**Background**

We are a prosthetics service company. We build and maintain the devices that we lend to people with a below-knee amputation for gait training and home trials. A passive foot neither lifts its toe in swing nor changes its resistance on slopes and stairs. We need a powered prosthetic ankle and foot with one axis. Powered push-off is not needed. We will build 20 a year.

**Goals**

- Carry a wearer of up to 100 kg: 1,000 N through the ankle.
- Turn 12° toe up and 30° toe down.
- Hold any angle against 120 Nm from the forefoot and 36 Nm from the heel.
- Resist roll-over with a torque adjustable from 10 to 100 Nm.
- Move the unloaded foot at up to 150°/s, with 1.2 Nm continuous and 2.8 Nm peak.
- Run for 12 hours and 4,000 strides on one charge.
- Lock on any fault or loss of supply.
- Survive a stumble on the locked ankle. It may give way, but must not break.

**Constraints**

- Build height, sole to top: at most 180 mm.
- Mass: at most 1.35 kg with battery.
- The wearer's tube ends in a standard four-screw receiver. Its male counterpart is 16.5 mm square at the top and 11.5 mm high, with flanks undercut by 14°, on a 38 mm dome.
- The foot goes into a 26 cm foot shell with room for 240 by 80 mm.
- Our chargers serve 14.8 V lithium packs. Rated motor power is at most 20 W in total.
- A technician changes the battery without opening the mechanism.
- Use is indoors and on dry pavements.

Our workshop and suppliers cover CNC machining, grinding, heat treatment, sheet metal, composites, printing, moulding, casting, surface finishing and electronics assembly.

---

**What stance and swing ask**

1. *Two duties, two devices.* Stance asks for 120 Nm, swing for 1.2 Nm. A motor that carried stance would handle 120 Nm × 0.87 rad/s = 105 W at only 50°/s, against 20 W allowed. A disc brake at 25 mm radius, with two faces and friction of 0.3, needs 8 kN of clamping and wears. Oil brakes without a clamp, so a hydraulic cylinder carries stance. A small screw drive inside it moves the foot in swing.

**Where the cylinder sits**

2. *In front of the ankle.* The upper pivot is 95 mm from the ankle axis, the rod pin 58 mm. The arm is 47.3 mm upright, 51.8 mm at full toe-up and 32.8 mm at full toe-down; the stroke is 32.1 mm. A forefoot load pushes the rod in, so the whole 20 mm bore (314 mm²) resists it. The worst case is 120 Nm / 32.8 mm = 3.7 kN, or 116 bar. Behind the ankle, at the same arm, the load would pull on the 187 mm² round the 12.7 mm rod and make 195 bar.

3. *A steel liner in an aluminium body.* The 7075 body also houses both motors, the valve and the accumulator. The 42CrMo4 liner has a 0.9 mm wall, and 0.7 mm under its seal groove: 200 bar × 10 / 0.7 makes 286 MPa. The gap round it leads rod-side oil up to the valve, which saves a long drilling. The bronze gland screws into the body, so the lower cap carries no oil pressure.

4. *Room for the rod's volume.* The rod displaces 127 mm² × 32.1 mm = 4.1 mL. That moves a free piston 36 mm in a 12 mm bore, which gives it 59 mm of travel. Open air stands behind it.

**One valve for both directions**

5. *A rotary spool.* Turned one way it throttles the toe-up flow, turned back the toe-down flow; at 90° either way both are shut. Separate valves would need a third motor. Opposed ports balance the 8 mm spool, so its 35:1 gearhead holds it without current. Spool and sleeve are 420 stainless, lapped to 0.008 mm, because leakage lets a locked ankle sink.

6. *Relief past the spool.* In a stumble nothing else would limit the pressure in a locked cylinder. Bought cartridges open at 170 bar. Toe up the ankle yields at 5.3 kN, which is 175 Nm on the shortest arm and 253 Nm upright. Toe down it yields at 3.2 kN, or 105 Nm at least. A check valve refills the rod side, so the accumulator takes only the rod's volume.

**Moving the foot on 10 W**

7. *Motor, gears, screw.* The drive motor gives 2.6 mNm. Through 62:1, a 50:23 gear pair and a 25.4 mm lead, at an estimated 57 % efficiency, that is 49 N. Seals and accumulator take about 11 N. At rest on the shortest arm, 38 N × 32.8 mm leaves 1.25 Nm. The steep screw back-drives, so the cylinder can move freely in stance.

8. *Feeling small forces.* The upper pin hangs on a 1.5 mm leaf spring, whose bending a magnetic encoder reads. After about 0.4 mm the pin's ends meet steel cups in the frame, which take the stance load, except for a rearward part of up to 1 kN that stays in the leaf. A second encoder reads the ankle.

**Carrying the wearer**

9. *Foot.* The plate is 7075, 7 mm thick. With 1,000 N at the toe, 113 mm ahead of the bracket, 113 Nm on 456 mm³ makes 250 MPa. A carbon laminate would save about 100 g, but needs a mould and lay-up for 20 pieces a year. The model still has the milled plate; as the mass is missed, the laminate must replace it.

10. *Frame.* Two 7075 halves close round the actuator; in a one-piece frame the 26 mm upper pin could not pass the 18 mm gap between its two cups. The pyramid bolts to one half alone, so the joint does not cross its seat. A dowel passes the other half's load over. At 120 Nm each rear bolt sees 120 / (2 × 0.022) = 2.7 kN, against 10 kN of preload.

11. *Pivots.* The upper eye has a full-complement needle bearing rated 11 kN static, three times the 3.7 kN load. The lower pins are 8 mm hardened stainless in PTFE-lined bushes. The rod pin's two bushes see 3.7 kN / 112 mm² = 33 MPa.

**Power and wiring**

12. The board lies in one side wall, the 14.8 V, 1,050 mAh pack behind the actuator. Each motor's eight wires are potted in a plug, then run as a 4 mm bundle that loops past the ankle. Two capacitors store 1.5 J at 14.8 V to shut the valve if the pack is cut off.

**Making 20 a year**

- Milled 7075: plate (until the laminate replaces it), bracket, frame halves, battery cover, actuator body and caps. No tooling is needed. Inside corners get cutter radii, and the frame's pin and dowel holes are reamed in one clamping.
- Turned: pins, rod, gland, liner, pyramid, valve parts. The hardened pins and valve parts are ground, the liner is polished, and the rod is hard-chromed.
- Hobbed: wheel and pinion.
- Milled steel: leaf spring and clevis.
- Bought: gearmotors, lead screw and nut, bearings, bushes, seals, cartridges, pack, connectors.

**Assembly and service**

1. Fit shaft seal, bearings, cartridges, motors, valve and accumulator piston into the body.
2. Insert the liner, then the piston with its nut and lead screw. Add the gears and close the gear cap.
3. Screw in the gland. Fit plugs and lower cap, pot the leads, fit the rod eye, fill and bleed.
4. Screw the leaf to the clevis and pin it to the upper eye.
5. Bolt bracket to plate and pin the rod eye.
6. Bring on the board-side half with pyramid and ankle pin, screw down the leaf, and close with the other half.
7. Fit board, pack and cover.

The pack changes through four cover screws and a plug, the board through four screws and its plugs. The actuator comes out only with the frame open.

**Check against the brief**

- 1,000 N: met by static calculation, with 250 MPa in the milled plate against a yield of about 500 MPa. The laminate's strength must be worked out anew; fatigue to be tested.
- 12° up, 30° down: met at nominal sizes, and in every piece only if the lengths that add up are held to ±0.03 mm. The piston's end faces are the stops, and each 0.1 mm of tolerance can cost 0.1 to 0.2°. Up to nine lengths at ±0.03 mm add up to 0.27 mm, so the piston has 0.3 mm to spare at each end. The tolerances must still call for this: the frame's general one allows ±0.3 mm on the 94 mm from ankle to upper pivot, which alone uses up what there is to spare. At nominal sizes it stops at 12.3° and 30.5°.
- Hold 120 Nm and 36 Nm: strength met at every angle, at up to 116 and 59 bar where the cartridges open at 170, but only with a hardened pyramid, whose neck sees 520 MPa, and with the thrust bearing for the lead screw that is named below. Leakage lets the locked ankle sink, by an estimated 1.6° a minute under 30 Nm and 6.4° under 120 Nm. The spool must fit closer, yet stay free when 200 bar closes the sleeve by about 0.004 mm; to be tested.
- 10 to 100 Nm: to be tested. The range lies within 19° of spool, only 11 motor counts.
- 1.2 Nm: not shown at rest (1.25 Nm) or at 150°/s in mid travel (about 1.3 Nm), since efficiency and drag are estimates; to be measured. At that speed it is missed near both ends (about 1.1 Nm). Will the buyer accept that? It stays open until he answers.
- 150°/s: not shown. Near full toe-up the motor must turn at 43,000 rpm, but its 10 W at 2.6 mNm is 37,000 rpm. Its speed on a nearly empty pack must be worked out, and the gearing changed if it falls short.
- 2.8 Nm peak: met at rest by estimate, to be measured. 6 mNm at the motor gives 114 N; less 11 N of drag, that is 3.4 Nm on the shortest arm.
- 12 hours: to be tested. 0.85 W and 2 J a stride use 12.4 Wh. An 850 mAh pack holds 12.6 Wh, which leaves nothing for ageing; the 1,050 mAh pack still holds 12.4 Wh at 80 %. It is 20 mm thick, so its cover is dished by 4 mm. It needs another 100 mAh for each 0.1 W that the valve's clutch draws.
- 20 W, 14.8 V: met, two 10 W motors.
- Lock on a fault: met in part. Shutting takes an estimated 0.33 J, but needs a working processor and valve motor. The spool needs a closing spring and a clutch that drops the gearhead on any failure, with a shorter valve motor to make room; the clutch's current is to be worked out. The spring must close at the toe-up end, where the lock must then always be set; how far the ankle gives while the spool crosses its open middle from the other side is to be tested.
- Stumble: met in part. The cartridges keep to 200 bar up to about 257°/s toe up and 215°/s toe down, upright. After a toe-down yield nothing refills the full-bore side past the shut spool, so the ankle has play until the valve opens. A second check valve must refill that side. A load that lasts runs the piston onto its stop, and nothing limits it after that. The pyramid's neck has little reserve: 200 bar at full toe-up is 6.3 kN × 51.8 mm = 325 Nm, about 920 MPa before any notch effect, so it may yield locally; to be tested. Speed and stop load must be worked out, and cartridges, frame and the pyramid's steel chosen for them.
- Build height: met, about 164 mm from the plate's sole, which leaves 16 mm for the shell's.
- Mass: missed. Foot 325 g, frame 744 g and actuator 425 g make an estimated 1.49 kg. A laminate plate would make 1.39 kg, so the frame must lose at least 44 g too, plus the mass of the valve's clutch, the board's cover and all other parts still to be added, and about 9 g of pack for each 0.1 W that the clutch draws.
- Receiver: outer sizes met. A 4 mm radius leaves the flanks straight only over their upper 6.5 mm, so the set screws' grip is to be tested.
- Foot shell: the plate fits, at 216 by 69 mm. The valve motor's cable swings out about 60 mm from the centre line, 20 mm above the sole, and the drive motor's about 42 mm on the other side, so a closed shell is missed; its sides must be cut away until both cables loop within 40 mm of that line.
- Battery change: met.

Other weak spots: the board is uncovered, so rain must be kept off, and it needs a cover against touch and damp clothing. The charging lead hangs out behind the frame, where it can tear and short; a capped socket that comes out with the pack must replace it. At 200 bar the oil pushes the lead screw with 140 N onto a ball bearing whose static rating of 180 N is radial. One so small should take about a quarter of that as pure thrust, 45 N, and 116 bar already makes 82 N, so a thrust bearing must be added. The leaf spring then takes a rearward push of up to 2.7 kN, 9 mm to the side of its seat. Over the root's half width of 3.5 mm that is about 3.5 kN on each of its two M3 screws, near their yield: class 8.8 gives way at 3.2 kN, and 12.9 at 5.4 kN, preload included. The root must be wider or its screws larger, and then be tested.

**Not safe to walk on yet**

None of the changes still named here is in the model that follows. All must come before its release, and so must the open tests. Until the changes for strength, lock, stumble and charging are made, and strength, sinking and the receiver's grip have passed their tests, nobody may walk on it.

design.py (build123d, millimetres) builds the pieces and their assembly, and ends with product, the parts list, where each made piece names the folder of its shop programs. Its other words: bodies: what moves as one, the first standing still; joins: how the copies of a body hold; joints: a tree, each at 0 in the pose drawn; after: joints that move first; holds_by: the pair that keeps a setting, or hand, or load; stops: copies that meet at the end of a range; loops: pins that close a linkage; couples: gears, screws, belts and cables; cables: drawn only; order: each copy with the way it comes from, and how far; show: about six seconds of the product at work; in_place: wound, tied or threaded where it sits; limbs: a latch, tab or flap that bends as part of its piece; carries: the load of its use; yearly: how many are made in a year; spec: the ratings, loads, sizes and flows of such a product; lead: screwed in along its way; drives: what moves each axis; unit: two parts of one bought reducer or screw; tolerances: datums, sizes and fits that matter, by piece. Part 1 of 3:

FILE: design.py
"""Semi-powered ankle prosthesis: foot, shank and an actuator that is a hydraulic damper and a screw drive in one."""

import math
from collections import namedtuple

from build123d import *


def polar(r, degrees, about=(0, 0)):
    return (about[0] + r * math.cos(math.radians(degrees)), about[1] + r * math.sin(math.radians(degrees)))


# A turned shape. outer, inner: (diameter, z) with z rising; grooves, recesses: (diameter, middle z, width), outside and inside.
Turned = namedtuple("Turned", "outer inner grooves recesses", defaults=((), (), ()))
PITCH = {1.6: 0.35, 2: 0.4, 2.5: 0.45, 3: 0.5, 5: 0.8, 6: 0.5, 24: 0.5}  # M6 and M24 are fine threads
CLEAR = {1.6: 1.8, 2: 2.2, 2.5: 2.7, 3: 3.4, 5: 5.5}

# ---- Linkage: an inverted slider-crank. The shank's own origin is the ankle axis, its z runs to the pyramid.
BUILD_HEIGHT = 163
ANKLE_Z = 27
TOE_UP, TOE_DOWN, LEAN = 12.33, 30.53, 28  # the piston meets its stops 0.3 mm past 12 and 30 degrees, for the tolerances
ROD_PIN = (56.5, 14.5)
PIVOT = (12, 94)  # upper eye, in the shank
ACTUATOR_Y = -4.5


def pivot_at(lean):
    return polar(math.hypot(*PIVOT), math.degrees(math.atan2(PIVOT[1], PIVOT[0])) + lean, (0, ANKLE_Z))


def span_at(lean):
    return math.dist(pivot_at(lean), ROD_PIN)


def tilt_at(lean):
    x, z = pivot_at(lean)
    return math.degrees(math.atan2(ROD_PIN[0] - x, z - ROD_PIN[1]))


# ---- Foot. Outlines are corners (x, y or z, radius).
PLATE_T, BALL_T, BALL_DROP, TOE_LIFT = 7, 6, 3, 3
HEEL_X, TAPER_X, BALL_X, TOE_X = -36, 68, 135, 180
PLATE_EDGE = [(HEEL_X, 25.5, 12), (72, 28, 200), (148, 36, 48), (TOE_X, 19, 30)]
SOLE_SCREWS = [(-17, -11), (-17, 11), (0, 0)]
TOP_SCREW = (25, 0)
SOLE_SINK, SINK_D = 0.3, 11.2
NUT_FLATS, NUT_POCKET = 9.9, (16, 10, 2.3)
SOLE_NUT = Turned([(12.4, 0), (13, 0.3), (13, 2), (7.9, 2), (7.9, 6.2), (7.3, 6.5)], [(5, 0), (5, 6.5)])
BRACKET_REAR, BRACKET_FRONT, BRACKET_HALF, BRACKET_TOP, BRACKET_R = -25.5, 67, 21, 14.5, 1.5
TOWER_R, TOWER_SLOPE, TOWER_T = 8, 23, 6.5
TOWER_EDGE, TOWER_EDGE_RUN, RUN_OUT_R = 3, (6, 14), 2  # the flanks' outer edges are rounded, from and to so far below the crown
CHEEK_R, CHEEK_GAP, GAP_X = 9.5, 18, 46.5
BRACKET_SIDE = [
    (BRACKET_REAR, PLATE_T, 0), (BRACKET_FRONT, PLATE_T, 0), (BRACKET_FRONT, ROD_PIN[1] + CHEEK_R, CHEEK_R),
    (50, ROD_PIN[1] + CHEEK_R, CHEEK_R), (45.5, BRACKET_TOP, 4), (14, BRACKET_TOP, 4),
    (0, ANKLE_Z + TOWER_R / math.sin(math.radians(TOWER_SLOPE)), TOWER_R), (-14, BRACKET_TOP, 4), (BRACKET_REAR, BRACKET_TOP, 0),
]
HUB_D, HUB_L = 13, 3.5  # carries the ankle encoder's ring magnet
RING_MAGNET_D, RING_MAGNET_L = 17, 3
# Both lower pivots are 8 f7 pins in ISO 3547 wrapped bushes, which close to 7.99 to 8.055 in their 10 H7 seats.
PIN_D, PIN_JOURNAL, BUSH_D, BUSH_FLANGE = 8, 7.98, 10, 0.95
ANKLE_PIN_L, ANKLE_PIN_HEAD = 60, (8.03, 6)  # the head is pressed into the board half
ANKLE_PIN = Turned([(7.4, 0), (ANKLE_PIN_HEAD[0], 0.6), ANKLE_PIN_HEAD, (PIN_JOURNAL, ANKLE_PIN_HEAD[1]), (PIN_JOURNAL, ANKLE_PIN_L - 1), (7.3, ANKLE_PIN_L)])
ROD_BUSH_L, WASHER_SEAT_D = 7, 10.5  # 120 N m upright is 23 MPa on the two bushes
THRUST_WASHER = (8.1, 13, 0.5)
EYE_SPACER = Turned([(13, 0), (13, 1.15), (12.4, 1.45)], [(8.1, 0), (8.1, 1.15), (8.7, 1.45)])
ROD_PIN_L = CHEEK_GAP + 2 * ROD_BUSH_L + 0.4
ROD_PIN_SHAPE = Turned([(7.4, 0), (PIN_JOURNAL, 0.5), (PIN_JOURNAL, ROD_PIN_L - 0.5), (7.4, ROD_PIN_L)])
PIN_THREAD_L, PIN_SINK_D, PIN_FLAT, SET_SCREW_L = 6, 5.2, (3.6, 5), 3
PIN_WASHER_T = 1
PIN_WASHER = Turned([(9.8, 0), (9.8, 0.6), (9, PIN_WASHER_T)], [(5.2, 0), (5.2, 0.2), (6.8, PIN_WASHER_T)])

# ---- Shank: two halves that meet at y = 0. The board half lies toward -y.
SHANK_HALF, SHANK_TOP, SHANK_REAR, SHANK_EDGE, OPENING_EDGE = 36, 114, -30, 6, 0.4
SHANK_SIDE = [(SHANK_REAR, SHANK_TOP, 7), (SHANK_REAR, 8, 20), (4, -12.5, 12), (40, 40.5, 32), (32.5, SHANK_TOP, 12)]
BOARD_WALL_Y, FAR_WALL_Y = -22, 29.5
ROOF, BACK_WALL, COVE_X, COVE_R = 102, -26, 27.5, 8
BOSS_GAP = 18  # between the two bosses that carry the spring stops
BOSS_Y = (ACTUATOR_Y - BOSS_GAP / 2, ACTUATOR_Y + BOSS_GAP / 2)
SENSOR_FLOOR_Y, ANKLE_BOSS_Y = 10, BRACKET_HALF + HUB_L + 1
BOX_FRONT, BOX_LOW, BOX_HIGH = -11, 14, 74  # battery box
REAR_SEAT, FRONT_SEAT = 105, 109  # of the pyramid's bolts, under the roof
UNDER_ROOF = [(50, ROOF, 0), (24, ROOF, 0), (16, FRONT_SEAT, 5.5), (1, FRONT_SEAT, 5.5), (-3, REAR_SEAT, 0), (-15.5, REAR_SEAT, 5.5), (-18.5, ROOF, 0), (BACK_WALL, ROOF, 5.5)]
PAD_HALF, PAD_Y, PAD_PLAY, PAD_EDGE = 13.5, 13, 0.03, 0.5  # the board half's roof runs on under the dome, and takes all four bolts
PAD_ROOM = [(-PAD_HALF - PAD_PLAY, 120, 0), (-PAD_HALF - PAD_PLAY, 99, 2.6), (-1, 99, 2.6), (4.5, 105, 0), (PAD_HALF + PAD_PLAY, 105, 2.6), (PAD_HALF + PAD_PLAY, 120, 0)]
UNDER_BOSS = [(50, ROOF - COVE_R, 0), (30.5, ROOF - COVE_R, 6), (15, 86.5, 6)]
UNDER_SHELF = UNDER_BOSS + [(-5, 83, 6), (BACK_WALL, 86, 5.5)]
BEHIND_BOSS = UNDER_BOSS + [(4.5, 86.5, 6), (4.5, SHANK_TOP, 0), (-10, ROOF, 0), (BACK_WALL, ROOF, 5.5)]
OVER_BOX = [(BACK_WALL, BOX_HIGH, 5.5), (BOX_FRONT, BOX_HIGH, 3)]
UNDER_BOX = [(BOX_FRONT, BOX_LOW, 3), (-45, BOX_LOW, 0), (-45, -25, 0), (50, -25, 0)]
PAST_ANKLE_BOSS = [(BOX_FRONT, 28, 5.5), (10, 28, 5), (10, -25, 0), (50, -25, 0)]
BATTERY, BATTERY_GAP, BATTERY_R, BATTERY_OUT = (20, 52, 41), 0.9, 2, 4  # the pack stands out of the frame, into its dished cover
BATTERY_AT = (SHANK_REAR - BATTERY_OUT + BATTERY_GAP + BATTERY[0] / 2, FAR_WALL_Y - BATTERY_GAP - BATTERY[1] / 2, 44)
(_, BAY_FRONT), BAY_Y, BAY_Z = ((at - size / 2 - BATTERY_GAP, at + size / 2 + BATTERY_GAP) for at, size in zip(BATTERY_AT, BATTERY))
BAY = [(-40, BAY_Z[0], 0), (BAY_FRONT, BAY_Z[0], 2.6), (BAY_FRONT, BAY_Z[1], 2.6), (-40, BAY_Z[1], 0)]
FOAM_T, BATTERY_PAD, BATTERY_BAND, LEAD_PAD = 1.2, (46, 30), (2, 6), (8, 5)  # foam on both faces of the pack, round its rim and on its lead
PLUG_BAY, PLUG_BAY_X = ((10, 66.6), 27, 11.2, 2.6), -20  # over the pack, for its plug
PACK_PLUG, PACK_PLUG_AT = (4, 5.4, 11), (PLUG_BAY_X - 2, 12.5, 69.3)
LEAD_WAY, LEAD_WAY_Y = ((-22.75, 73), 5.5, 12), 6  # the socket's leads rise from there, laid in at the joint face
LEAD_GROOVE, LEAD_GROOVE_Y, LEAD_PAD_Z = ((-32.7, 72), 10, 20, 2.6), -9, 69.5  # open to the rear, for the balance lead
SWITCH_AT, SWITCH_BODY, SWITCH_PLATE, SWITCH_WINDOW = (14.5, 80), (12.7, 6.6, 6.4), (24, 6.6, 0.5), (14.6, 7.4, 1.6)  # in the back wall
SWITCH_HOLES, SWITCH_LUGS, SWITCH_LUG_L = (-9.5, 9.5), (-4.7, 0, 4.7), 2
BROW_SCREWS, BROW_SEAT_Y, BROW_SCREW_L, BROW_BORE, BROW_THREAD = [(-3, 110), (26, 107)], -29, (50, 35), 5.8, 9
BOX_SCREWS, BOX_SEAT_Y, BOX_BORE = [(-15.5, 18.3), (-15.5, 69.7)], 10, 6
ANKLE_HOLE_Y = (-29, 32.5)  # the ankle pin and the brow's dowel locate the plain half
BROW_DOWEL, BROW_DOWEL_D, BROW_DOWEL_L, BROW_DOWEL_HOLE = (21, 110), 4, 12, 6.5  # passes the plain half's load on to the pyramid
DOME_RELIEF = (38.6, 0.2)  # where the plain half passes under the dome
COVER, COVER_Z, COVER_T, COVER_R, COVER_HOLE = (60, 57), 45, 1.2, 4, 2.4
DISH_PLAY, DISH_WALL, DISH_R = 0.5, 0.8, 1.5  # round the pack; the wall clears the cover screws' heads
COVER_SCREWS = [(y, COVER_Z + dz) for y in (-26.5, 26.5) for dz in (-25, 25)]
BOARD_POCKET = [(-22.5, 102.5, 5), (-21, 12, 22), (2.5, -4.5, 11), (35, 41.5, 25), (27.3, 101.5, 7)]
WALL_POCKET, WALL_POCKET_Y = [(-21, 100.5, 5), (-20, 14, 14), (13.5, 14, 5), (33, 42, 24), (25.7, 100, 5)], -26  # lightens the wall
FAR_POCKET_Y = 33  # the same outline lightens the far wall
TOP_POCKET, TOP_POCKET_Y = ((-2.5, 94.5), 33, 10, 4.1), 18  # and this the block above it
RESERVE, RESERVE_TABS, RESERVES_AT = (28, 17, 6.8), [(-16, -4), (-16, 4)], [(1, 91), (12, 73.5)]  # capacitors on the board's inner face
RESERVE_TAB, RESERVE_FLOOR_Y = (4, 3), -24.8
BOARD_Y, BOARD_T, BOARD_GAP, POCKET_Y, POST_D = -32.4, 1.6, 0.5, -31, 4.6
BOARD_SCREWS = [(-12, 79), (18.5, 93), (25, 47), (-1.5, 10)]
WINDOW_AT, WINDOW = (0, 42), (19, 52)  # the board's sockets face inward through it

# ---- Male prosthetic pyramid, for a four-screw receiver on a 30 mm modular tube
DOME_D, DOME_RIM, DOME_H, DOME_LAND = 38, 3, 10.5, 20.8
DOME_SHOULDER = ((18.2, 5.9), (16, 8), (13, 9.6))
PYRAMID_H, PYRAMID_FLATS, PYRAMID_SLOPE = BUILD_HEIGHT - ANKLE_Z - SHANK_TOP, 16.5, 14
# The flanks run out in a radius, and a turned waist takes the corners off the neck, 13 square: 120 N m is 520 MPa at the worst place.
PYRAMID_D, FLANK_R, WAIST_D, WAIST_TOP = 18.5, 4, 16.8, 17.3
PILOT_D, PILOT_L, PILOT_SEAT, BOLT_THREAD = 12, 1.2, 1.4, 6.2
REAR_BOLTS, FRONT_BOLTS = ([(x, -8), (x, 8)] for x in (-8.5, 8.5))  # M5: the rear ones class 12.9 at 10 kN each, the front ones 10.9 at 7 kN

# ---- Series spring
LEAF_T, LEAF_W, LEAF_TIP = 1.5, 17, 1
LEAF_SEAT = PIVOT[1] - LEAF_T / 2
LEAF_ROOT_X, LEAF_ROOT_W, LEAF_SCREW_GAP, LEAF_KEY = -21, 7, 7, 3
LEAF_SCREWS = [(LEAF_ROOT_X, PIVOT[1] + k * LEAF_SCREW_GAP / 2) for k in (-1, 1)]
LEAF_BENDS_AT, SPRING_TRAVEL = (-16, PIVOT[1]), 0.4
CLEVIS_SIDE = [(-5, 87, 0), (19, 87, 6.9), (19, 101, 6.9), (7, 101, 6), (LEAF_TIP, 95, 0), (LEAF_TIP, LEAF_SEAT, 0), (-5, LEAF_SEAT, 0)]
CLEVIS_GAP, CLEVIS_SCREWS, LEAF_HOLE = 13.1, [(-2, ACTUATOR_Y - 4), (-2, ACTUATOR_Y + 4)], 3.1
MAGNET_AT, MAGNET_D, MAGNET_L, MAGNET_SEAT = (-2, 90.5), 3, 3, 1.2
STOP_D, STOP_L, STOP_DEPTH, UPPER_PIN_D, UPPER_PIN_L, TRUNNION_D = 12, 5.5, 4.2, 10, 26, 8
STOP_BORE, CLEVIS_BORE = TRUNNION_D + 2 * SPRING_TRAVEL + 0.05, UPPER_PIN_D - 0.02
TRUNNION = [(UPPER_PIN_D, LEAF_W / 2 - 0.1), (9.5, LEAF_W / 2 + 0.3), (TRUNNION_D, LEAF_W / 2 + 0.3), (TRUNNION_D, UPPER_PIN_L / 2 - 0.5), (7, UPPER_PIN_L / 2)]
UPPER_PIN = Turned([(d, -z) for d, z in TRUNNION[::-1]] + TRUNNION)
STOP_CUP = Turned([(11.2, -STOP_L), (STOP_D + 0.04, 0.7 - STOP_L), (STOP_D + 0.04, 0)], [(0, -STOP_DEPTH), (STOP_BORE, -STOP_DEPTH), (STOP_BORE, -0.3), (9.4, 0)])
ENCODER, ENCODER_T, ENCODER_NOSE = (17, 13), 1, 3  # the sensing chip is the board's origin
ENCODER_HOLES = [(5.5, -3.8), (5.5, 3.8)]
ENCODER_PAD, ENCODER_LEAD, LEAD_RELIEF = (12, 4.4, 1), (11.5, 0), (6.5, 1.5)
ENCODERS = [((0, 12.3), 90, ANKLE_BOSS_Y), (MAGNET_AT, 180, SENSOR_FLOOR_Y)]  # chip, heading, floor

# ---- Actuator. Its origin is on the cylinder's axis, in the joint between body and gear cap; z runs to the upper eye.
EYE_Z, CAP_H, BODY_L, FLANGE_T = 21, 12, 68, 3
MODULE, HELIX, WHEEL_TEETH, PINION_TEETH, BACKLASH = 0.5, 15, 50, 23, 0.04
GEAR_Z, GEAR_ROOM = (0.7, 4.3), 5
GEAR_CENTRES = MODULE * (WHEEL_TEETH + PINION_TEETH) / 2 / math.cos(math.radians(HELIX))
VALVE_ANGLE = 145
AXIS, MOTOR, VALVE = (0, 0), polar(GEAR_CENTRES, 52), polar(20.5, VALVE_ANGLE)
ACCUMULATOR = polar(19, 97)
BARREL_R, LOBE_R, VALVE_LOBE_R, VALLEY_R = 14, 7.5, 8.2, 7.2
FLANGE_R, FLANGE_LOBE_R, EAR_R, LOW_EAR_R = 16.7, 9.7, 3.3, 3
RIBS = [polar(26, 74.5), polar(26, 120)]
TOP_EARS, LOW_EARS = [polar(18, -15), polar(18, 203)], [polar(17, 10), polar(17, 186)]
TOP_EAR_END, LOW_EAR_END, EAR_RAMP, EAR_BLEND, LOW_EAR_NOSE = -14, -48, 25, 3, 5
RELIEF, REFILL, PAD_EAR = polar(10.6, 64, VALVE), polar(10.2, 106, VALVE), polar(32, 119)  # two bores beside the valve, and the cap screw outside them
INSERT_PAD_R, INSERT_FLANGE_R = 4.8, 6.2
CAP_SCREWS, LOW_SCREWS = [*TOP_EARS, RIBS[0], PAD_EAR], LOW_EARS + RIBS
CAP_SINK, CAP_SINK_D, CAP_EDGE = 2.7, 4.8, 1
CAP_DOWELS, CAP_DOWEL_D, CAP_DOWEL_L, DOWEL_EAR_R = [polar(16.3, 121.5), polar(11.3, 72, MOTOR)], 2, 6, 2.6
BLEED_SINK = 2.3  # a bleed screw at the highest point, over the accumulator
SEAL_INSET, SEAL_GROOVE = 1.6, (1.5, 0.78)
WHEEL_ROOM_R, PINION_ROOM_R, OIL_WAY = 13.9, 6.9, 6
LUG, LUG_R, LUG_BLEND = (19, 12), 7, 2.5
EYE_BEARING, EYE_SEAL_T = (10.02, 14, 10), 1  # full complement: static safety 3 at 3.7 kN; greased, between two felt rings
SMALL_BEARING, PINION_BEARING = (3, 4.3, 8, 3), (4, 5.6, 9, 4)  # bore, inner ring, outside, width
EYE_SEAT, SMALL_SEAT, PINION_SEAT = EYE_BEARING[1] - 0.03, SMALL_BEARING[2] - 0.01, PINION_BEARING[2] - 0.01  # press fits
BORE, LINER_D, FLOOR_Z, LINER_END = 20, 23, -7, -57
GLAND_D, BORE_STEP_Z = 23.5, -14  # cylinder and valve bore step down past each port, so that no O-ring is pushed over its edge
# The gland is screwed into the body, up against the liner. 120 N m toe down puts 6.2 kN on its thread, 35 MPa of shear, and nothing on the lower cap.
GLAND_THREAD, GLAND_THREAD_Z, GLAND_MOUTH, GLAND_FLATS = 24, (-64, -56.2), 24.1, 18
END_PLAY = 0.1  # over gland and sleeve, so that both caps seat on the body
MOTOR_BORE, MOTOR_NOSE_D, MOTOR_NOSE_L, DRIVE_MOTOR_L, VALVE_MOTOR_L = 12, 6, 2.5, 44, 39
MOTOR_NOTCH = (2.4, 2, 1.5)  # two in each motor's rear flange, for a tubular key that passes over the leads
TANG, TANG_L, SLOT_W = 1.48, 3, 1.5
SLEEVE_D, SPOOL_D, SPOOL_BORE, VALVE_FLOOR, SLEEVE_PILOT = 13, 8, 4.8, -21, 1.5
SPOOL_PLAY = 0.008  # lapped as a pair, with room for the sleeve to close under the oil round it
PORTS_Z, PORTS_L, PORT_D = (-7.25, -15.5), (5, 2.5), 2.5  # to the full-bore side, and to the rod side
SLEEVE_LANDS, SLEEVE_STEPS_Z = (SLEEVE_D, 12.5, 12), [z - length / 2 - 0.25 for z, length in zip(PORTS_Z, PORTS_L)]
PORT_WINDOW_RUN, PORT_WINDOW_D = 4.7, 11.5  # undercuts from the valve's bore into the cylinder's
FLOOR_PORT, FLOOR_PORT_D, FLOOR_PORT_Z = polar(7.9, VALVE_ANGLE), 7, PORTS_Z[0] + PORTS_L[0] / 2  # leads the upper one over the liner's end
PORT_PAD, PORT_PAD_R, PORT_FACE, PORT_FACE_D = polar(5.8, VALVE_ANGLE, VALVE), 5.5, 10.3, 6.2
VALVE_SHUT, SPOOL_WINDOW, WINDOW_R, WINDOW_TURN = 90, 5, 1, 21  # the spool's two windows are turned opposite ways from the sleeve's ports
NOTCH_W, NOTCH_DEPTH, NOTCH_ANGLES = 0.4, 0.7, (18, 54)  # a metering notch runs out from one edge of each window
STOP_PIN, KEY_PIN, VALVE_PIN_Z, PIN_FLOOR, KEY_SLOT = (2.9, 0), (0, 5.3), -0.7, -1.2, 2.04  # in the gear cap, from the valve's axis
VALVE_PINS = [polar(math.hypot(x, y), VALVE_ANGLE + math.degrees(math.atan2(y, x)), VALVE) for x, y in (STOP_PIN, KEY_PIN)]
OIL_WAY_ENDS = [polar(-1.9, VALVE_ANGLE, VALVE), ACCUMULATOR]
# Three press-in cartridges bypass the spool. Two relief valves share a bore: the lower blows the rod side off into the full-bore side, the upper
# the full-bore side into the accumulator. A check valve refills the rod side from there, so that the accumulator takes only the rod's volume
Insert = namedtuple("Insert", "seat land housing length")  # the reamed seat, the length that grips in it, the spring housing's diameter
TOE_RELIEF, HEEL_RELIEF, REFILL_SEAT, REFILL_L = Insert(6, 7, 5.3, 17), Insert(5.5, 4.5, 4.7, 17), 5.5, 7.3
INSERT_GRIP, INSERT_EDGE, END_PORT, SIDE_PORT = 0.03, 0.3, (2.5, 1.5), (1.5, 2)  # ports: diameter, and depth or distance from the shut end
HEEL_RELIEF_Z, REFILL_Z, REFILL_FLOOR = PORTS_Z[0] - PORTS_L[0] / 2, -7.5, PORTS_Z[1] - PORTS_L[1] / 2
RELIEF_BORE = (TOE_RELIEF.seat, HEEL_RELIEF.seat), (0, INSERT_EDGE - TOE_RELIEF.land, HEEL_RELIEF_Z - HEEL_RELIEF.length)
INSERT_WINDOWS = [(58, 8, HEEL_RELIEF_Z), (80, PORT_WINDOW_D, REFILL_FLOOR)]  # undercuts from both port grooves of the valve: heading, width, floor
REFILL_OUTLET, REFILL_INLET = 3.2, 3  # the gear cap's oil way is narrower than the check valve, and keeps it in
HOOD_D, HOOD_Z = 6.5, TOE_RELIEF.length - TOE_RELIEF.land + 0.5  # the gear cap's pocket over the upper relief valve
LIP_SEAL, JOURNAL_WAY_D, RING_RELIEF_D = (3, 6, 2), 3.2, 5.5
LIP_SEAL_SEAT = LIP_SEAL[1] - 0.03
LINER_PORTS, LINER_PORT_D, LINER_PORTS_Z = 12, 1.5, (-8.7, -54.5)
LINER_MOUTH = 20.4  # wide until past the lower ports, so that the piston's rings never touch their edges
LINER = Turned(
    [(21.8, LINER_END), (21.8, -14.5), (22.95, -14), (22.95, -10.6), (21, -10.1), (21, FLOOR_Z)],
    [(20.9, LINER_END), (LINER_MOUTH, LINER_END + 0.5), (LINER_MOUTH, -53.3), (BORE, -52.3), (BORE, FLOOR_Z)], [(21.4, -12.2, 1.5)])
ROD_D, ROD_L, PISTON_L, ROD_HOLLOW = 12.7, 69.5, 14.4, 53
ROD_END_D, ROD_FLATS, ROD_CONE = 11.8, (10, 2.7), 1.2  # flats for a thin 10 spanner, on an end that the seals don't touch; an unbroken cone follows
NUT_D, NUT_L, NUT_FLANGE_D, NUT_FLANGE_T = 9.5, 22, 16, 3
NUT_SCREWS, NUT_SINK = [(0, -6.4), (0, 6.4)], 1.7
NUT_VENTS, NUT_VENT_D = [polar(5, 45 + 90 * k) for k in range(4)], 2  # oil passes the nut to and from the rod's hollow
# What slides is sealed by a PTFE glide ring on an O-ring, squeezed 14 % in an ISO 7425 groove; still O-rings are squeezed 20 to 25 %.
GLIDE_GROOVE, GLIDE_W, GLIDE_T, GLIDE_CORD = 4.9, 2.2, 0.9, 1.8
GUIDE_GROOVE, PISTON_GROOVE = (17, -6.5, 4), (BORE - GLIDE_GROOVE, -11.45, GLIDE_W)
PISTON_ROD = Turned(
    [(11.2, -ROD_L), (ROD_END_D, 0.3 - ROD_L), (ROD_END_D, ROD_FLATS[1] - ROD_L), (ROD_D, ROD_FLATS[1] + ROD_CONE - ROD_L), (ROD_D, -PISTON_L),
     (19.2, -PISTON_L), (19.85, 0.5 - PISTON_L), (19.85, -3.2), (18.5, -2.5), (18.5, 0)],
    [(0, -ROD_HOLLOW - 1.7), (NUT_D, -ROD_HOLLOW), (NUT_D, -NUT_FLANGE_T), (NUT_FLANGE_D, -NUT_FLANGE_T), (NUT_FLANGE_D, 0)],
    [GUIDE_GROOVE, PISTON_GROOVE])
ROD_EYE_R, ROD_EYE_W, ROD_EYE_NECK, SPIGOT_D, SPIGOT_L, SPIGOT_RELIEF = 7, 14, 7.2, 6, 8, (5.2, 1.5)
SCREW_D, SCREW_LEAD, SCREW_STARTS, SCREW_END, JOURNAL_D, JOURNAL_FLAT = 6.35, 25.4, 4, -59, 3, 1.2
LOW_CAP_T, LOW_EAR_T, LOW_BOSS_R, LOW_BOSS_H, LOW_SINK_D = 4.5, 3, 10.1, 2.7, 7
LOW_BOSS = [(0, 0, 0), (12.5, 0, 0), (12.5, -LOW_CAP_T, 0), (LOW_BOSS_R, -LOW_CAP_T, 2.6), (LOW_BOSS_R - LOW_BOSS_H, -LOW_CAP_T - LOW_BOSS_H, 3), (0, -LOW_CAP_T - LOW_BOSS_H, 0)]
GLAND_PILOT, GLAND_NOSE, WIPER_D, LOW_THREAD = 2.6, -53.6, 15.35, 8
GLAND_FACE = END_PLAY - BODY_L
GLAND = Turned(
    [(19.3, GLAND_FACE - GLAND_PILOT), (19.95, GLAND_FACE - GLAND_PILOT + 0.3), (19.95, GLAND_FACE), (GLAND_MOUTH - 0.05, GLAND_FACE), (GLAND_MOUTH - 0.05, -63.5),
     (GLAND_THREAD, -63.5), (GLAND_THREAD, LINER_END - 0.5), (23, LINER_END),
     (LINER_MOUTH - 0.05, LINER_END), (LINER_MOUTH - 0.05, -55.8), (19.8, -55.5), (16, -55.5), (16, GLAND_NOSE)],
    [(12.76, GLAND_FACE - GLAND_PILOT), (12.76, GLAND_NOSE - 0.5), (13.4, GLAND_NOSE)],
    [(22.55, -66.1, 1.5), (23.2, -63.5, 1.5)], [(ROD_D + GLIDE_GROOVE, -65, GLIDE_W)])
SLEEVE_SEALS_Z, SLEEVE_TOP = (-2.9, -12, -19), SLEEVE_PILOT - END_PLAY
VALVE_SLEEVE = Turned(
    [(11.3, VALVE_FLOOR), (11.96, VALVE_FLOOR + 0.7), (11.96, PORTS_Z[1]), (12.46, PORTS_Z[1]), (12.46, PORTS_Z[0]), (12.96, PORTS_Z[0]), (12.96, SLEEVE_TOP - 0.3), (12.4, SLEEVE_TOP)],
    [(SPOOL_D, VALVE_FLOOR), (SPOOL_D, SLEEVE_TOP)],
    [(d - 1.6, z, 1.5) for d, z in zip(SLEEVE_LANDS, SLEEVE_SEALS_Z)] + [(10.5, z, length + 0.5) for z, length in zip(PORTS_Z, PORTS_L)])
VALVE_SPOOL = Turned(
    [(7.4, VALVE_FLOOR + 0.1), (SPOOL_D - SPOOL_PLAY, VALVE_FLOOR + 0.4), (SPOOL_D - SPOOL_PLAY, SLEEVE_PILOT - 0.4), (7.4, SLEEVE_PILOT - 0.1)],
    [(2, VALVE_FLOOR + 0.1), (2, PORTS_Z[1]), (SPOOL_BORE, PORTS_Z[1]), (SPOOL_BORE, SLEEVE_PILOT - 0.1)])
FLOAT_L, FLOAT_Z = 9, -10  # the accumulator's free piston, with the open air behind it
ACCUMULATOR_PISTON = Turned([(11.2, -FLOAT_L), (11.88, 0.5 - FLOAT_L), (11.88, -0.5), (11.2, 0)], (), [(MOTOR_BORE - GLIDE_GROOVE, -FLOAT_L / 2, GLIDE_W)])
PLUG_L, PLUG_NOSE_D, PLUG_END, VENT_D = 5, 8, -6.6, 1.5
BORE_PLUG = Turned(
    [(7.4, PLUG_END), (7.95, PLUG_END + 0.3), (7.95, 0), (11.95, 0), (11.95, PLUG_L - 0.5), (11.4, PLUG_L)], [(5, PLUG_END), (5, -2), (7, -2), (7, PLUG_L - 0.5), (8, PLUG_L)],
    [(10.4, 2.25, 1.5), (7.6, -LOW_CAP_T - 0.45, 0.9)])
# Each motor's eight wires pass a grommet one by one, are potted in the plug, and turn aside in a sleeve to clear the bracket at full toe-up
WIRE_D, WIRE_PITCH, WIRE_R = 0.7, 1, 2.8
WIRES = [(row * WIRE_PITCH, column * WIRE_PITCH) for row in (-0.5, 0.5) for column in (-1.5, -0.5, 0.5, 1.5)]
WIRE_BENDS = [(-55, 45, 3), (70, 95, 8)]  # heading, bend and run to the wrap: drive, valve
GROMMET_D, GROMMET_Z, GROMMET_HOLE = 7.8, (0.5, 4.5), 0.6
LEAD_D, SHRINK_T, SHRINK_POTTED, SHRINK_CUFF = 4, 0.35, 3, 1.5
SPACER_PLAY = 0.5  # behind the drive motor, so that the lower cap seats on the body
SPACER_L = BODY_L + FLOOR_Z - DRIVE_MOTOR_L - PLUG_L - SPACER_PLAY
MOTOR_SPACER = Turned([(11.2, 0), (11.8, 0.3), (11.8, SPACER_L - 0.3), (11.2, SPACER_L)], [(8.5, 0), (8.5, SPACER_L)])

# ---- Plugs on the board's inner face: their places
DRIVE_PLUG, VALVE_PLUG, BATTERY_PLUG, ENCODER_PLUGS = (4.5, 41), (-4.8, 41), (4, 59), [(0, 23), (-4.8, 59)]
PLUG_H, SMALL_PLUG_H = 8.6, 6.3
CABLE_CLIPS, CLIP_H = [((11, BOARD_WALL_Y, 11), 25), ((16, FAR_WALL_Y, 19), 15)], 3  # place on a wall, and lean of the cable
BALANCE_PLUG, BALANCE_PLUG_AT, BALANCE_WAYS = (7.5, 4, 14), (-91, -18, 92), 5


# ---- Sketches and features that several pieces share
def outline(corners):
    """A polygon whose corners (x, y, radius) are rounded."""
    with BuildSketch() as sketch:
        with BuildLine():
            Polyline(*[c[:2] for c in corners], close=True)
        make_face()
        for x, y, r in corners:
            if r:
                fillet(sketch.vertices().sort_by_distance((x, y, 0))[0], r)
    return sketch.sketch


def lobed(lobes):
    """Circles (centre, radius, radius of the valley to the next), anticlockwise, blended into one outline."""
    valleys = []
    for (a, ra, r), (b, rb, _) in zip(lobes, lobes[1:] + lobes[:1]):
        gap = math.dist(a, b)
        leaves = math.degrees(math.atan2(b[1] - a[1], b[0] - a[0]) - math.acos(((ra + r) ** 2 + gap**2 - (rb + r) ** 2) / (2 * gap * (ra + r))))
        centre = polar(ra + r, leaves, a)
        valleys.append((leaves, math.degrees(math.atan2(centre[1] - b[1], centre[0] - b[0]))))
    with BuildSketch() as sketch:
        with BuildLine():
            for k, (a, ra, r) in enumerate(lobes):
                (b, rb, _), begins, (leaves, meets) = lobes[(k + 1) % len(lobes)], valleys[k - 1][1], valleys[k]
                CenterArc(a, ra, begins, (leaves - begins) % 360)
                RadiusArc(polar(ra, leaves, a), polar(rb, meets, b), r)
        make_face()
    return sketch.sketch


def discs(places, d):
    with BuildSketch() as sketch:
        with Locations(*places):
            Circle(d / 2)
    return sketch.sketch


def block(at, width, height, r=0):
    with BuildSketch() as sketch:
        with Locations(at):
            RectangleRounded(width, height, r) if r else Rectangle(width, height)
    return sketch.sketch


def slot(at, length, width, heading=0):
    with BuildSketch() as sketch:
        with Locations(at):
            SlotOverall(length, width, rotation=heading)
    return sketch.sketch


def channel(a, b, width):
    with BuildSketch() as sketch:
        SlotCenterPoint((Vector(a) + Vector(b)) / 2, b, width)
    return sketch.sketch


def half_section(shape):
    """What a turned shape is revolved from."""
    inner = list(shape.inner)
    closing = inner[::-1] if inner else [(0, shape.outer[-1][1])]
    if not inner or inner[0][0] == 0:
        closing.append((0, shape.outer[0][1]))
    with BuildSketch(Plane.XZ) as sketch:
        Polygon(*[(d / 2, z) for d, z in [*shape.outer, *closing]], align=None)
        for cuts, side in ((shape.grooves, Align.MIN), (shape.recesses, Align.MAX)):
            for d, z, width in cuts:
                with Locations((d / 2, z)):
                    Rectangle(d / 2, width, align=(side, Align.CENTER), mode=Mode.SUBTRACT)
    return sketch.sketch


def across(sketch, y0, y1, mode=Mode.ADD):
    """Extrudes a side view (x, z) from y0 to y1."""
    extrude(Plane.XZ.offset(-y0) * sketch, abs(y1 - y0), dir=(0, y1 - y0, 0), mode=mode)


def upright(sketch, z0, z1, mode=Mode.ADD):
    """Extrudes a plan view from z0 to z1."""
    extrude(Plane.XY.offset(z0) * sketch, abs(z1 - z0), dir=(0, 0, z1 - z0), mode=mode)


def bore_y(places, d, y0, y1):
    across(discs(places, d), y0, y1, Mode.SUBTRACT)


def bore_z(places, d, z0, z1):
    upright(discs(places, d), z0, z1, Mode.SUBTRACT)


def hole(mouths, way, profile):
    """Holes of a profile (diameter, depth) that enter at the mouths along way."""
    section = half_section(Turned(profile))
    for mouth in mouths:
        revolve(Plane(mouth, z_dir=way) * section, Axis(mouth, way), mode=Mode.SUBTRACT)


def drilled_depth(d, thread):
    return thread + 2 * PITCH[d]


def tapped(mouths, way, d, thread):
    """Blind tapped holes, with the tap drill's run-on and point."""
    core, depth = d - PITCH[d], drilled_depth(d, thread)
    hole(mouths, way, [(d, 0), (d, thread), (core, thread), (core, depth), (0.02, depth + 0.18 * core)])


def lead_in(mouths, way, d, edge=0.3):
    hole(mouths, way, [(d + 2 * edge, 0), (d, edge)])


def stepped_bore(at, diameters, heights):
    """A bore along z that narrows by a 45 degree lead-in at each height."""
    profile = [(diameters[0], 0)]
    for d, narrower, z in zip(diameters, diameters[1:], heights[1:]):
        profile += [(d, abs(z - heights[0])), (narrower, abs(z - heights[0]) + (d - narrower) / 2)]
    hole([(*at, heights[0])], UP if heights[-1] > heights[0] else DOWN, profile + [(diameters[-1], abs(heights[-1] - heights[0]))])


def at_y(places, y):
    return [(x, y, z) for x, z in places]


def at_z(places, z):
    return [(x, y, z) for x, y in places]


UP, DOWN, TO_FAR, TO_NEAR, FORWARD = (0, 0, 1), (0, 0, -1), (0, 1, 0), (0, -1, 0), (1, 0, 0)


# ---- Foot
def plate_outline():
    return outline([(x, -y, r) for x, y, r in PLATE_EDGE] + PLATE_EDGE[::-1])


def plate_line(rear, ball):
    """Top or sole of the forefoot, as three arcs: down from under the bracket to the ball, and up to the toe."""
    with BuildLine() as line:
        fall = TangentArc((TAPER_X, rear), ((TAPER_X + BALL_X) / 2, (rear + ball) / 2), tangent=(1, 0))
        TangentArc(fall @ 1, (BALL_X, ball), tangent=fall % 1)
        TangentArc((BALL_X, ball), (TOE_X + 2, ball + TOE_LIFT), tangent=(1, 0))
    return line.line


def make_foot_plate():
    """The foot's spring."""
    with BuildPart() as plate:
        with BuildSketch(Plane.XZ):
            with BuildLine():
                Polyline((TAPER_X, PLATE_T), (HEEL_X - 1, PLATE_T), (HEEL_X - 1, 0), (TAPER_X, 0))
                add(plate_line(0, -BALL_DROP))
                add(plate_line(PLATE_T, BALL_T - BALL_DROP))
                Line((TOE_X + 2, TOE_LIFT - BALL_DROP), (TOE_X + 2, TOE_LIFT - BALL_DROP + BALL_T))
            make_face()
        extrude(amount=40, both=True)
        upright(plate_outline(), -BALL_DROP - 1, PLATE_T + 1, Mode.INTERSECT)
        hole(at_z(SOLE_SCREWS, 0), UP, [(SINK_D + 2 * SOLE_SINK, 0), (CLEAR[5], SOLE_SINK + (SINK_D - CLEAR[5]) / 2), (CLEAR[5], PLATE_T)])
        bore_z([TOP_SCREW], 8, 0, PLATE_T)
        upright(slot(TOP_SCREW, *NUT_POCKET[:2]), 0, NUT_POCKET[2], Mode.SUBTRACT)
    return plate.part


def make_sole_nut():
    with BuildPart() as nut:
        revolve(half_section(SOLE_NUT))
        Box(20, NUT_FLATS, 20, mode=Mode.INTERSECT)
    return nut.part


def bracket_plan():
    return block(((BRACKET_REAR + BRACKET_FRONT) / 2, 0), BRACKET_FRONT - BRACKET_REAR, 2 * BRACKET_HALF, BRACKET_R)


def tower_edges():
    """For each flank of a tower, both ends of a line that runs beside its rounded edge."""
    ends = [polar(s, TOWER_SLOPE - 90, polar(TOWER_R + RUN_OUT_R + 0.01, TOWER_SLOPE, (0, ANKLE_Z))) for s in TOWER_EDGE_RUN]
    return [[(side * x, z) for x, z in ends] for side in (-1, 1)]


def make_foot_bracket():
    """Two towers for the ankle pin and two cheeks for the rod pin, on a slab."""
    near, far = ACTUATOR_Y - CHEEK_GAP / 2, ACTUATOR_Y + CHEEK_GAP / 2
    ankle = [(0, ANKLE_Z)]
    with BuildSketch() as beside_flanks:
        for a, b in tower_edges():
            SlotCenterPoint((Vector(a) + Vector(b)) / 2, b, 2 * RUN_OUT_R)
    with BuildPart() as bracket:
        upright(bracket_plan(), 0, 50)
        across(beside_flanks.sketch, -BRACKET_HALF, BRACKET_HALF, Mode.SUBTRACT)
        fillet([edge for face in bracket.faces() for wire in face.inner_wires() for edge in wire.edges()], TOWER_EDGE)
        across(outline(BRACKET_SIDE), -30, 30, Mode.INTERSECT)
        upright(block((0, 0), 40, 2 * (BRACKET_HALF - TOWER_T)), BRACKET_TOP, 50, Mode.SUBTRACT)
        upright(block((ROD_PIN[0], ACTUATOR_Y), 40, CHEEK_GAP), BRACKET_TOP, 50, Mode.SUBTRACT)
        upright(block((GAP_X + 20, ACTUATOR_Y), 40, CHEEK_GAP, 3.2), 0, 50, Mode.SUBTRACT)
        across(discs(ankle, HUB_D), BRACKET_HALF, BRACKET_HALF + HUB_L)
        bore_y(ankle, BUSH_D, -30, 30)
        bore_y([ROD_PIN], BUSH_D, -30, 30)
        bore_y([ROD_PIN], WASHER_SEAT_D, near - ROD_BUSH_L, -30)
        bore_y([ROD_PIN], WASHER_SEAT_D, far + ROD_BUSH_L, 30)
        bore_z(SOLE_SCREWS, 5, PLATE_T, BRACKET_TOP)
        bore_z([TOP_SCREW], CLEAR[5], PLATE_T, BRACKET_TOP)
        lead_in(at_y(ankle, -BRACKET_HALF), TO_FAR, BUSH_D)
        lead_in(at_y(ankle, BRACKET_HALF + HUB_L), TO_NEAR, BUSH_D)
    return bracket.part


def make_ankle_pin():
    with BuildPart() as pin:
        revolve(half_section(ANKLE_PIN))
    return pin.part


def make_eye_spacer():
    with BuildPart() as spacer:
        revolve(half_section(EYE_SPACER))
    return spacer.part


def make_rod_pin():
    with BuildPart() as pin:
        revolve(half_section(ROD_PIN_SHAPE))
        for z, inward in ((0, UP), (ROD_PIN_L, DOWN)):
            tapped([(0, 0, z)], inward, 3, PIN_THREAD_L)
            lead_in([(0, 0, z)], inward, 3, (PIN_SINK_D - 3) / 2)
        across(block((PIN_FLAT[0] + 1, ROD_PIN_L / 2), 2, PIN_FLAT[1]), -3, 3, Mode.SUBTRACT)  # flat for the set screw
    return pin.part


def make_pin_washer():
    with BuildPart() as washer:
        revolve(half_section(PIN_WASHER))
    return washer.part


# ---- Shank
def encoder_screws(chip, heading):
    return [polar(math.hypot(x, y), heading + math.degrees(math.atan2(y, x)), chip) for x, y in ENCODER_HOLES]


def cove(wall_y, side):
    """The blend from a side wall into the brow."""
    with BuildPart() as blend:
        centre = Vector(COVE_X, wall_y - side * COVE_R, ROOF - COVE_R)
        with BuildSketch(Plane.XY.offset(centre.Z)):
            with Locations((centre.X + 15, centre.Y)):
                SlotCenterToCenter(30, 2 * COVE_R)
                Rectangle(60, 20, align=(Align.CENTER, Align.MIN if side > 0 else Align.MAX), mode=Mode.SUBTRACT)
        revolve(axis=Axis(centre, FORWARD))
        across(slot((centre.X + 15, centre.Z), 30 + 2 * COVE_R, 2 * COVE_R), centre.Y, -side)
    return blend.part


def shank_half(side, wall_y, boss_y, pin_y):
    """What both halves have: the rounded outside, brow, battery box and the seats of both pivots."""
    inward = (0, side, 0)
    with BuildPart() as half:
        across(outline(SHANK_SIDE), 0, side * SHANK_HALF)
        fillet(half.faces().sort_by(Axis((0, 0, 0), inward))[-1].edges(), SHANK_EDGE)
        across(outline(UNDER_ROOF + OVER_BOX + UNDER_BOX), 0, boss_y, Mode.SUBTRACT)
        across(outline(UNDER_SHELF + OVER_BOX + UNDER_BOX), 0, min(wall_y, ANKLE_BOSS_Y), Mode.SUBTRACT)
        add(cove(wall_y, side), mode=Mode.SUBTRACT)
        across(outline(UNDER_SHELF + OVER_BOX + PAST_ANKLE_BOSS), 0, wall_y, Mode.SUBTRACT)
        chamfer(half.edges().filter_by(Axis.Y).filter_by(lambda edge: abs(edge.center().Z - ROOF) < 0.01).group_by(Axis.X)[-1], OPENING_EDGE)
        across(outline(SHANK_SIDE) & block((SHANK_REAR, BOX_LOW), 8, 3), wall_y, wall_y + side * OPENING_EDGE)  # the chamfer runs out short of the box
        across(outline(BAY), 0, BAY_Y[side > 0], Mode.SUBTRACT)
        bore_y([PIVOT], STOP_D, boss_y, boss_y + side * STOP_L)
        lead_in(at_y([PIVOT], boss_y), inward, STOP_D)
        bore_y([AXIS], PIN_D, 0, pin_y)
        lead_in(at_y([AXIS], min(wall_y, ANKLE_BOSS_Y)), inward, PIN_D)
        bore_y([BROW_DOWEL], BROW_DOWEL_D, 0, side * BROW_DOWEL_HOLE)
        lead_in(at_y([BROW_DOWEL], 0), inward, BROW_DOWEL_D)
        tapped([(SHANK_REAR, y, z) for y, z in COVER_SCREWS if y * side > 0], FORWARD, 2, 4.5)
    return half.part


def reserve_room():
    with BuildSketch() as room:
        with Locations(*RESERVES_AT):
            RectangleRounded(RESERVE[0] + 1, RESERVE[1] + 1, 1.6)
    return room.sketch


def pyramid_pad():
    with BuildPart() as pad:
        across(block((0, (ROOF + SHANK_TOP) / 2), 2 * PAD_HALF, SHANK_TOP - ROOF), 0, PAD_Y)
        chamfer(pad.faces().sort_by(Axis.Y)[-1].edges().filter_by(Axis.Z), PAD_EDGE)
        across(outline(UNDER_ROOF + OVER_BOX + UNDER_BOX), 0, PAD_Y, Mode.SUBTRACT)
    return pad.part


def make_shank_board_half():
    with BuildPart() as half:
        add(shank_half(-1, BOARD_WALL_Y, BOSS_Y[0], ANKLE_HOLE_Y[0]))
        add(pyramid_pad())
        bore_z(REAR_BOLTS + FRONT_BOLTS, CLEAR[5], SHANK_TOP, ROOF)
        bore_z([AXIS], PILOT_D, SHANK_TOP, SHANK_TOP - PILOT_SEAT)
        lead_in([(0, 0, SHANK_TOP)], DOWN, PILOT_D)
        across(outline(BOARD_POCKET), POCKET_Y, -SHANK_HALF, Mode.SUBTRACT)
        across(outline(WALL_POCKET), WALL_POCKET_Y, POCKET_Y, Mode.SUBTRACT)
        across(reserve_room(), RESERVE_FLOOR_Y, WALL_POCKET_Y, Mode.SUBTRACT)
        across(discs(BOARD_SCREWS, POST_D), WALL_POCKET_Y, BOARD_Y)
        tapped(at_y(BOARD_SCREWS, BOARD_Y), TO_FAR, 2, 4.5)
        across(block(WINDOW_AT, *WINDOW, 3.2), BOARD_WALL_Y, POCKET_Y, Mode.SUBTRACT)
        across(leaf_root(0), BOSS_Y[0], BOSS_Y[0] - LEAF_KEY, Mode.SUBTRACT)
        tapped(at_y(LEAF_SCREWS, BOSS_Y[0] - LEAF_KEY), TO_NEAR, 3, 5.5)
        across(block(*LEAD_GROOVE), 0, LEAD_GROOVE_Y, Mode.SUBTRACT)
        bore_y(BROW_SCREWS, CLEAR[3], PAD_Y, BROW_SEAT_Y)
        bore_y(BROW_SCREWS, BROW_BORE, BROW_SEAT_Y, -SHANK_HALF)
        tapped(at_y(BOX_SCREWS, 0), TO_NEAR, 3, 7)
    return half.part


def brow_threads():
    """Mouths of the two threads in the plain half; the rear screw first passes through the pyramid's pad."""
    return [(x, y, z) for (x, z), y in zip(BROW_SCREWS, (PAD_Y + PAD_PLAY, 0))]


def switch_screws():
    return [(SWITCH_AT[0] + y, SWITCH_AT[1]) for y in SWITCH_HOLES]

def make_shank_plain_half():
    with BuildPart() as half:
        add(shank_half(1, FAR_WALL_Y, BOSS_Y[1], ANKLE_HOLE_Y[1]))
        across(outline(UNDER_SHELF + OVER_BOX + PAST_ANKLE_BOSS), 0, FAR_WALL_Y, Mode.SUBTRACT)
        across(outline(BEHIND_BOSS + OVER_BOX + UNDER_BOX), 0, SENSOR_FLOOR_Y, Mode.SUBTRACT)
        for chip, heading, floor in ENCODERS:
            across(slot(polar(ENCODER_HOLES[0][0], heading, chip), *ENCODER_PAD[:2], heading + 90), floor, floor - ENCODER_PAD[2])
            tapped(at_y(encoder_screws(chip, heading), floor - ENCODER_PAD[2]), TO_FAR, 2, 4.7)
            bore_y([polar(ENCODER_LEAD[0], heading, chip)], LEAD_RELIEF[0], floor, floor + LEAD_RELIEF[1])
        across(outline(PAD_ROOM), 0, PAD_Y + PAD_PLAY, Mode.SUBTRACT)
        across(outline(WALL_POCKET), FAR_POCKET_Y, SHANK_HALF, Mode.SUBTRACT)
        across(block(*TOP_POCKET), TOP_POCKET_Y, FAR_POCKET_Y, Mode.SUBTRACT)
        bore_z([AXIS], DOME_RELIEF[0], SHANK_TOP, SHANK_TOP - DOME_RELIEF[1])
        extrude(Plane.YZ.offset(SHANK_REAR) * block(*PLUG_BAY), PLUG_BAY_X - SHANK_REAR, mode=Mode.SUBTRACT)
        across(block(*LEAD_WAY), 0, LEAD_WAY_Y, Mode.SUBTRACT)
        extrude(Plane.YZ.offset(SHANK_REAR) * block(SWITCH_AT, *SWITCH_WINDOW), BACK_WALL + 2 - SHANK_REAR, mode=Mode.SUBTRACT)
        hole([(SHANK_REAR, *at) for at in switch_screws()], FORWARD, [(2, 0), (2, BACK_WALL - SHANK_REAR)])
        tapped(brow_threads(), TO_FAR, 3, BROW_THREAD)
        bore_y(BOX_SCREWS, CLEAR[3], 0, BOX_SEAT_Y)
        bore_y(BOX_SCREWS, BOX_BORE, BOX_SEAT_Y, SHANK_HALF)
    return half.part


def flank():
    """What is cut from one side of the pyramid."""
    foot = PYRAMID_FLATS / 2 - (PYRAMID_H - DOME_H) * math.tan(math.radians(PYRAMID_SLOPE))
    return outline([(foot, DOME_H, FLANK_R), (15, DOME_H, 0), (15, PYRAMID_H, 0), (PYRAMID_FLATS / 2, PYRAMID_H, 0)])


def dome_line():
    """From the dome's rim, through the waist, to the pyramid's corners."""
    with BuildLine() as line:
        ThreePointArc((DOME_D / 2, DOME_RIM), *DOME_SHOULDER[:2])
        ThreePointArc(*DOME_SHOULDER[1:], (DOME_LAND / 2, DOME_H))
        ThreePointArc((DOME_LAND / 2, DOME_H), (WAIST_D / 2, DOME_H + FLANK_R), (PYRAMID_D / 2, WAIST_TOP))
    return line.line


def pyramid_base():
    return [(PILOT_D - 0.6, -PILOT_L), (PILOT_D - 0.1, 0.25 - PILOT_L), (PILOT_D - 0.1, 0), (DOME_D - 0.4, 0), (DOME_D, 0.2)]


def make_pyramid():
    r = PYRAMID_D / 2
    with BuildPart() as pyramid:
        with BuildSketch(Plane.XZ):
            with BuildLine():
                add(dome_line())
                Polyline((r, WAIST_TOP), (r, PYRAMID_H - 0.5), (r - 0.5, PYRAMID_H), (0, PYRAMID_H), (0, -PILOT_L),
                         *[(d / 2, z) for d, z in pyramid_base()], (DOME_D / 2, DOME_RIM))
            make_face()
        revolve()
        for turn in range(0, 360, 90):
            extrude(Rot(0, 0, turn) * (Plane.XZ * flank()), 15, both=True, mode=Mode.SUBTRACT)
        tapped(at_z(REAR_BOLTS + FRONT_BOLTS, 0), UP, 5, BOLT_THREAD)
    return pyramid.part


def leaf_root(play):
    return slot((LEAF_ROOT_X, PIVOT[1]), LEAF_SCREW_GAP + LEAF_ROOT_W - play, LEAF_ROOT_W - play, 90)


def make_leaf_spring():
    """Root and leaf in one."""
    near, far = ACTUATOR_Y - LEAF_W / 2, ACTUATOR_Y + LEAF_W / 2
    with BuildSketch() as side:
        add(leaf_root(0.04))
        add(block(((LEAF_ROOT_X + LEAF_TIP) / 2, PIVOT[1]), LEAF_TIP - LEAF_ROOT_X, LEAF_T))
        fillet(side.vertices().sort_by_distance((LEAF_ROOT_X + LEAF_ROOT_W / 2, PIVOT[1], 0))[:2], 1.6)
    with BuildPart() as leaf:
        across(side.sketch, near, far)
        across(leaf_root(0.04), near, BOSS_Y[0] - LEAF_KEY)
        bore_y(LEAF_SCREWS, CLEAR[3], -30, 30)
        bore_z(CLEVIS_SCREWS, LEAF_HOLE, PIVOT[1] - LEAF_T, PIVOT[1] + LEAF_T)
    return leaf.part


def make_clevis():
    """The leaf's tip butts against both cheeks, which squares the clevis and takes the actuator's push to the rear."""
    near, far = ACTUATOR_Y - LEAF_W / 2, ACTUATOR_Y + LEAF_W / 2
    with BuildPart() as clevis:
        across(outline(CLEVIS_SIDE), near, far)
        across(block((LEAF_TIP + 15, PIVOT[1]), 30, 30), ACTUATOR_Y - CLEVIS_GAP / 2, ACTUATOR_Y + CLEVIS_GAP / 2, Mode.SUBTRACT)
        bore_y([PIVOT], CLEVIS_BORE, near, far)
        lead_in(at_y([PIVOT], far), TO_NEAR, CLEVIS_BORE)
        bore_y([MAGNET_AT], MAGNET_D + 0.1, far - MAGNET_SEAT, far)
        bore_z(CLEVIS_SCREWS, 3, PIVOT[1] - 10, PIVOT[1])
    return clevis.part


def make_upper_pin():
    """The needles run on its middle, and its ends meet the stop cups."""
    with BuildPart() as pin:
        revolve(half_section(UPPER_PIN))
    return pin.part


def make_stop_cup():
    with BuildPart() as stop:
        revolve(half_section(STOP_CUP))
    return stop.part


def make_battery_cover():
    """Dished over the pack."""
    at, room = (-BATTERY_AT[1], BATTERY_AT[2] - COVER_Z), [size + 2 * DISH_PLAY for size in BATTERY[1:]]
    with BuildPart() as cover:
        upright(block(AXIS, *COVER, COVER_R), 0, COVER_T)
        upright(block(at, *[size + 2 * DISH_WALL for size in room], DISH_R + DISH_WALL), 0, BATTERY_OUT + COVER_T)
        upright(block(at, *room, DISH_R), 0, BATTERY_OUT, Mode.SUBTRACT)
        bore_z([(y, z - COVER_Z) for y, z in COVER_SCREWS], COVER_HOLE, 0, COVER_T)
    return cover.part


def make_control_board():
    with BuildPart() as board:
        with BuildSketch():
            add(outline(BOARD_POCKET))
            offset(amount=-BOARD_GAP)
        extrude(amount=BOARD_T)
        bore_z(BOARD_SCREWS, CLEAR[2], 0, BOARD_T)
    return board.part


def make_encoder_board():
    with BuildPart() as board:
        upright(block((ENCODER[0] / 2 - ENCODER_NOSE, 0), *ENCODER, 1), 0, ENCODER_T)
        bore_z(ENCODER_HOLES, CLEAR[2], 0, ENCODER_T)
    return board.part


# ---- Actuator
def far_lobes(r):
    return [(MOTOR, r, VALLEY_R), (RIBS[0], EAR_R, VALLEY_R), (ACCUMULATOR, r, VALLEY_R), (RIBS[1], EAR_R, VALLEY_R)]


def barrel_outline():
    return lobed([(AXIS, BARREL_R, 4), *far_lobes(LOBE_R), (VALVE, VALVE_LOBE_R, VALLEY_R)])


def pad_lobes(accumulator_r, insert_r):
    return [(ACCUMULATOR, accumulator_r, VALLEY_R), (PAD_EAR, EAR_R, VALLEY_R), (REFILL, insert_r, VALLEY_R), (PORT_PAD, PORT_PAD_R, VALLEY_R)]


def flange_outline():
    valve = [*pad_lobes(FLANGE_LOBE_R, INSERT_FLANGE_R), (VALVE, FLANGE_LOBE_R, 3)]
    barrel, motor = (AXIS, FLANGE_R, 3.5), [(MOTOR, FLANGE_LOBE_R, VALLEY_R), (CAP_DOWELS[1], DOWEL_EAR_R, VALLEY_R)]
    return lobed([barrel, (TOP_EARS[0], EAR_R, 3.5), (AXIS, FLANGE_R, 3), *motor, (RIBS[0], EAR_R, VALLEY_R), *valve, barrel, (TOP_EARS[1], EAR_R, 3.5)])


def foot_outline():
    return lobed([(AXIS, BARREL_R, 3), (LOW_EARS[0], LOW_EAR_R, 3), *far_lobes(LOBE_R), (VALVE, VALVE_LOBE_R, 3), (LOW_EARS[1], LOW_EAR_R, 3)])


def seal_line(out=0):
    """The line of the gear cap's O-ring, moved outward by out."""
    lobes = [(AXIS, FLANGE_R), (MOTOR, FLANGE_LOBE_R), (ACCUMULATOR, FLANGE_LOBE_R), (RELIEF, INSERT_FLANGE_R), (REFILL, INSERT_FLANGE_R), (VALVE, FLANGE_LOBE_R)]
    return lobed([(at, r - SEAL_INSET + out, 3 - out) for at, r in lobes])


def low_ears():
    """Screw bosses whose rounded ends run out into the barrel."""
    slope, tip = math.tan(math.radians(EAR_RAMP)), math.hypot(*LOW_EARS[0]) + LOW_EAR_R + 0.5
    side = [(0, -BODY_L, 0), (tip, -BODY_L, 0), (tip, LOW_EAR_END - slope * (tip - BARREL_R), LOW_EAR_NOSE), (BARREL_R - 1, LOW_EAR_END + slope, 0), (0, LOW_EAR_END + slope, 0)]
    with BuildPart() as boss:
        upright(foot_outline(), -BODY_L, LOW_EAR_END + slope)
        revolve(Plane.XZ * outline(side), mode=Mode.INTERSECT)
    return boss.part
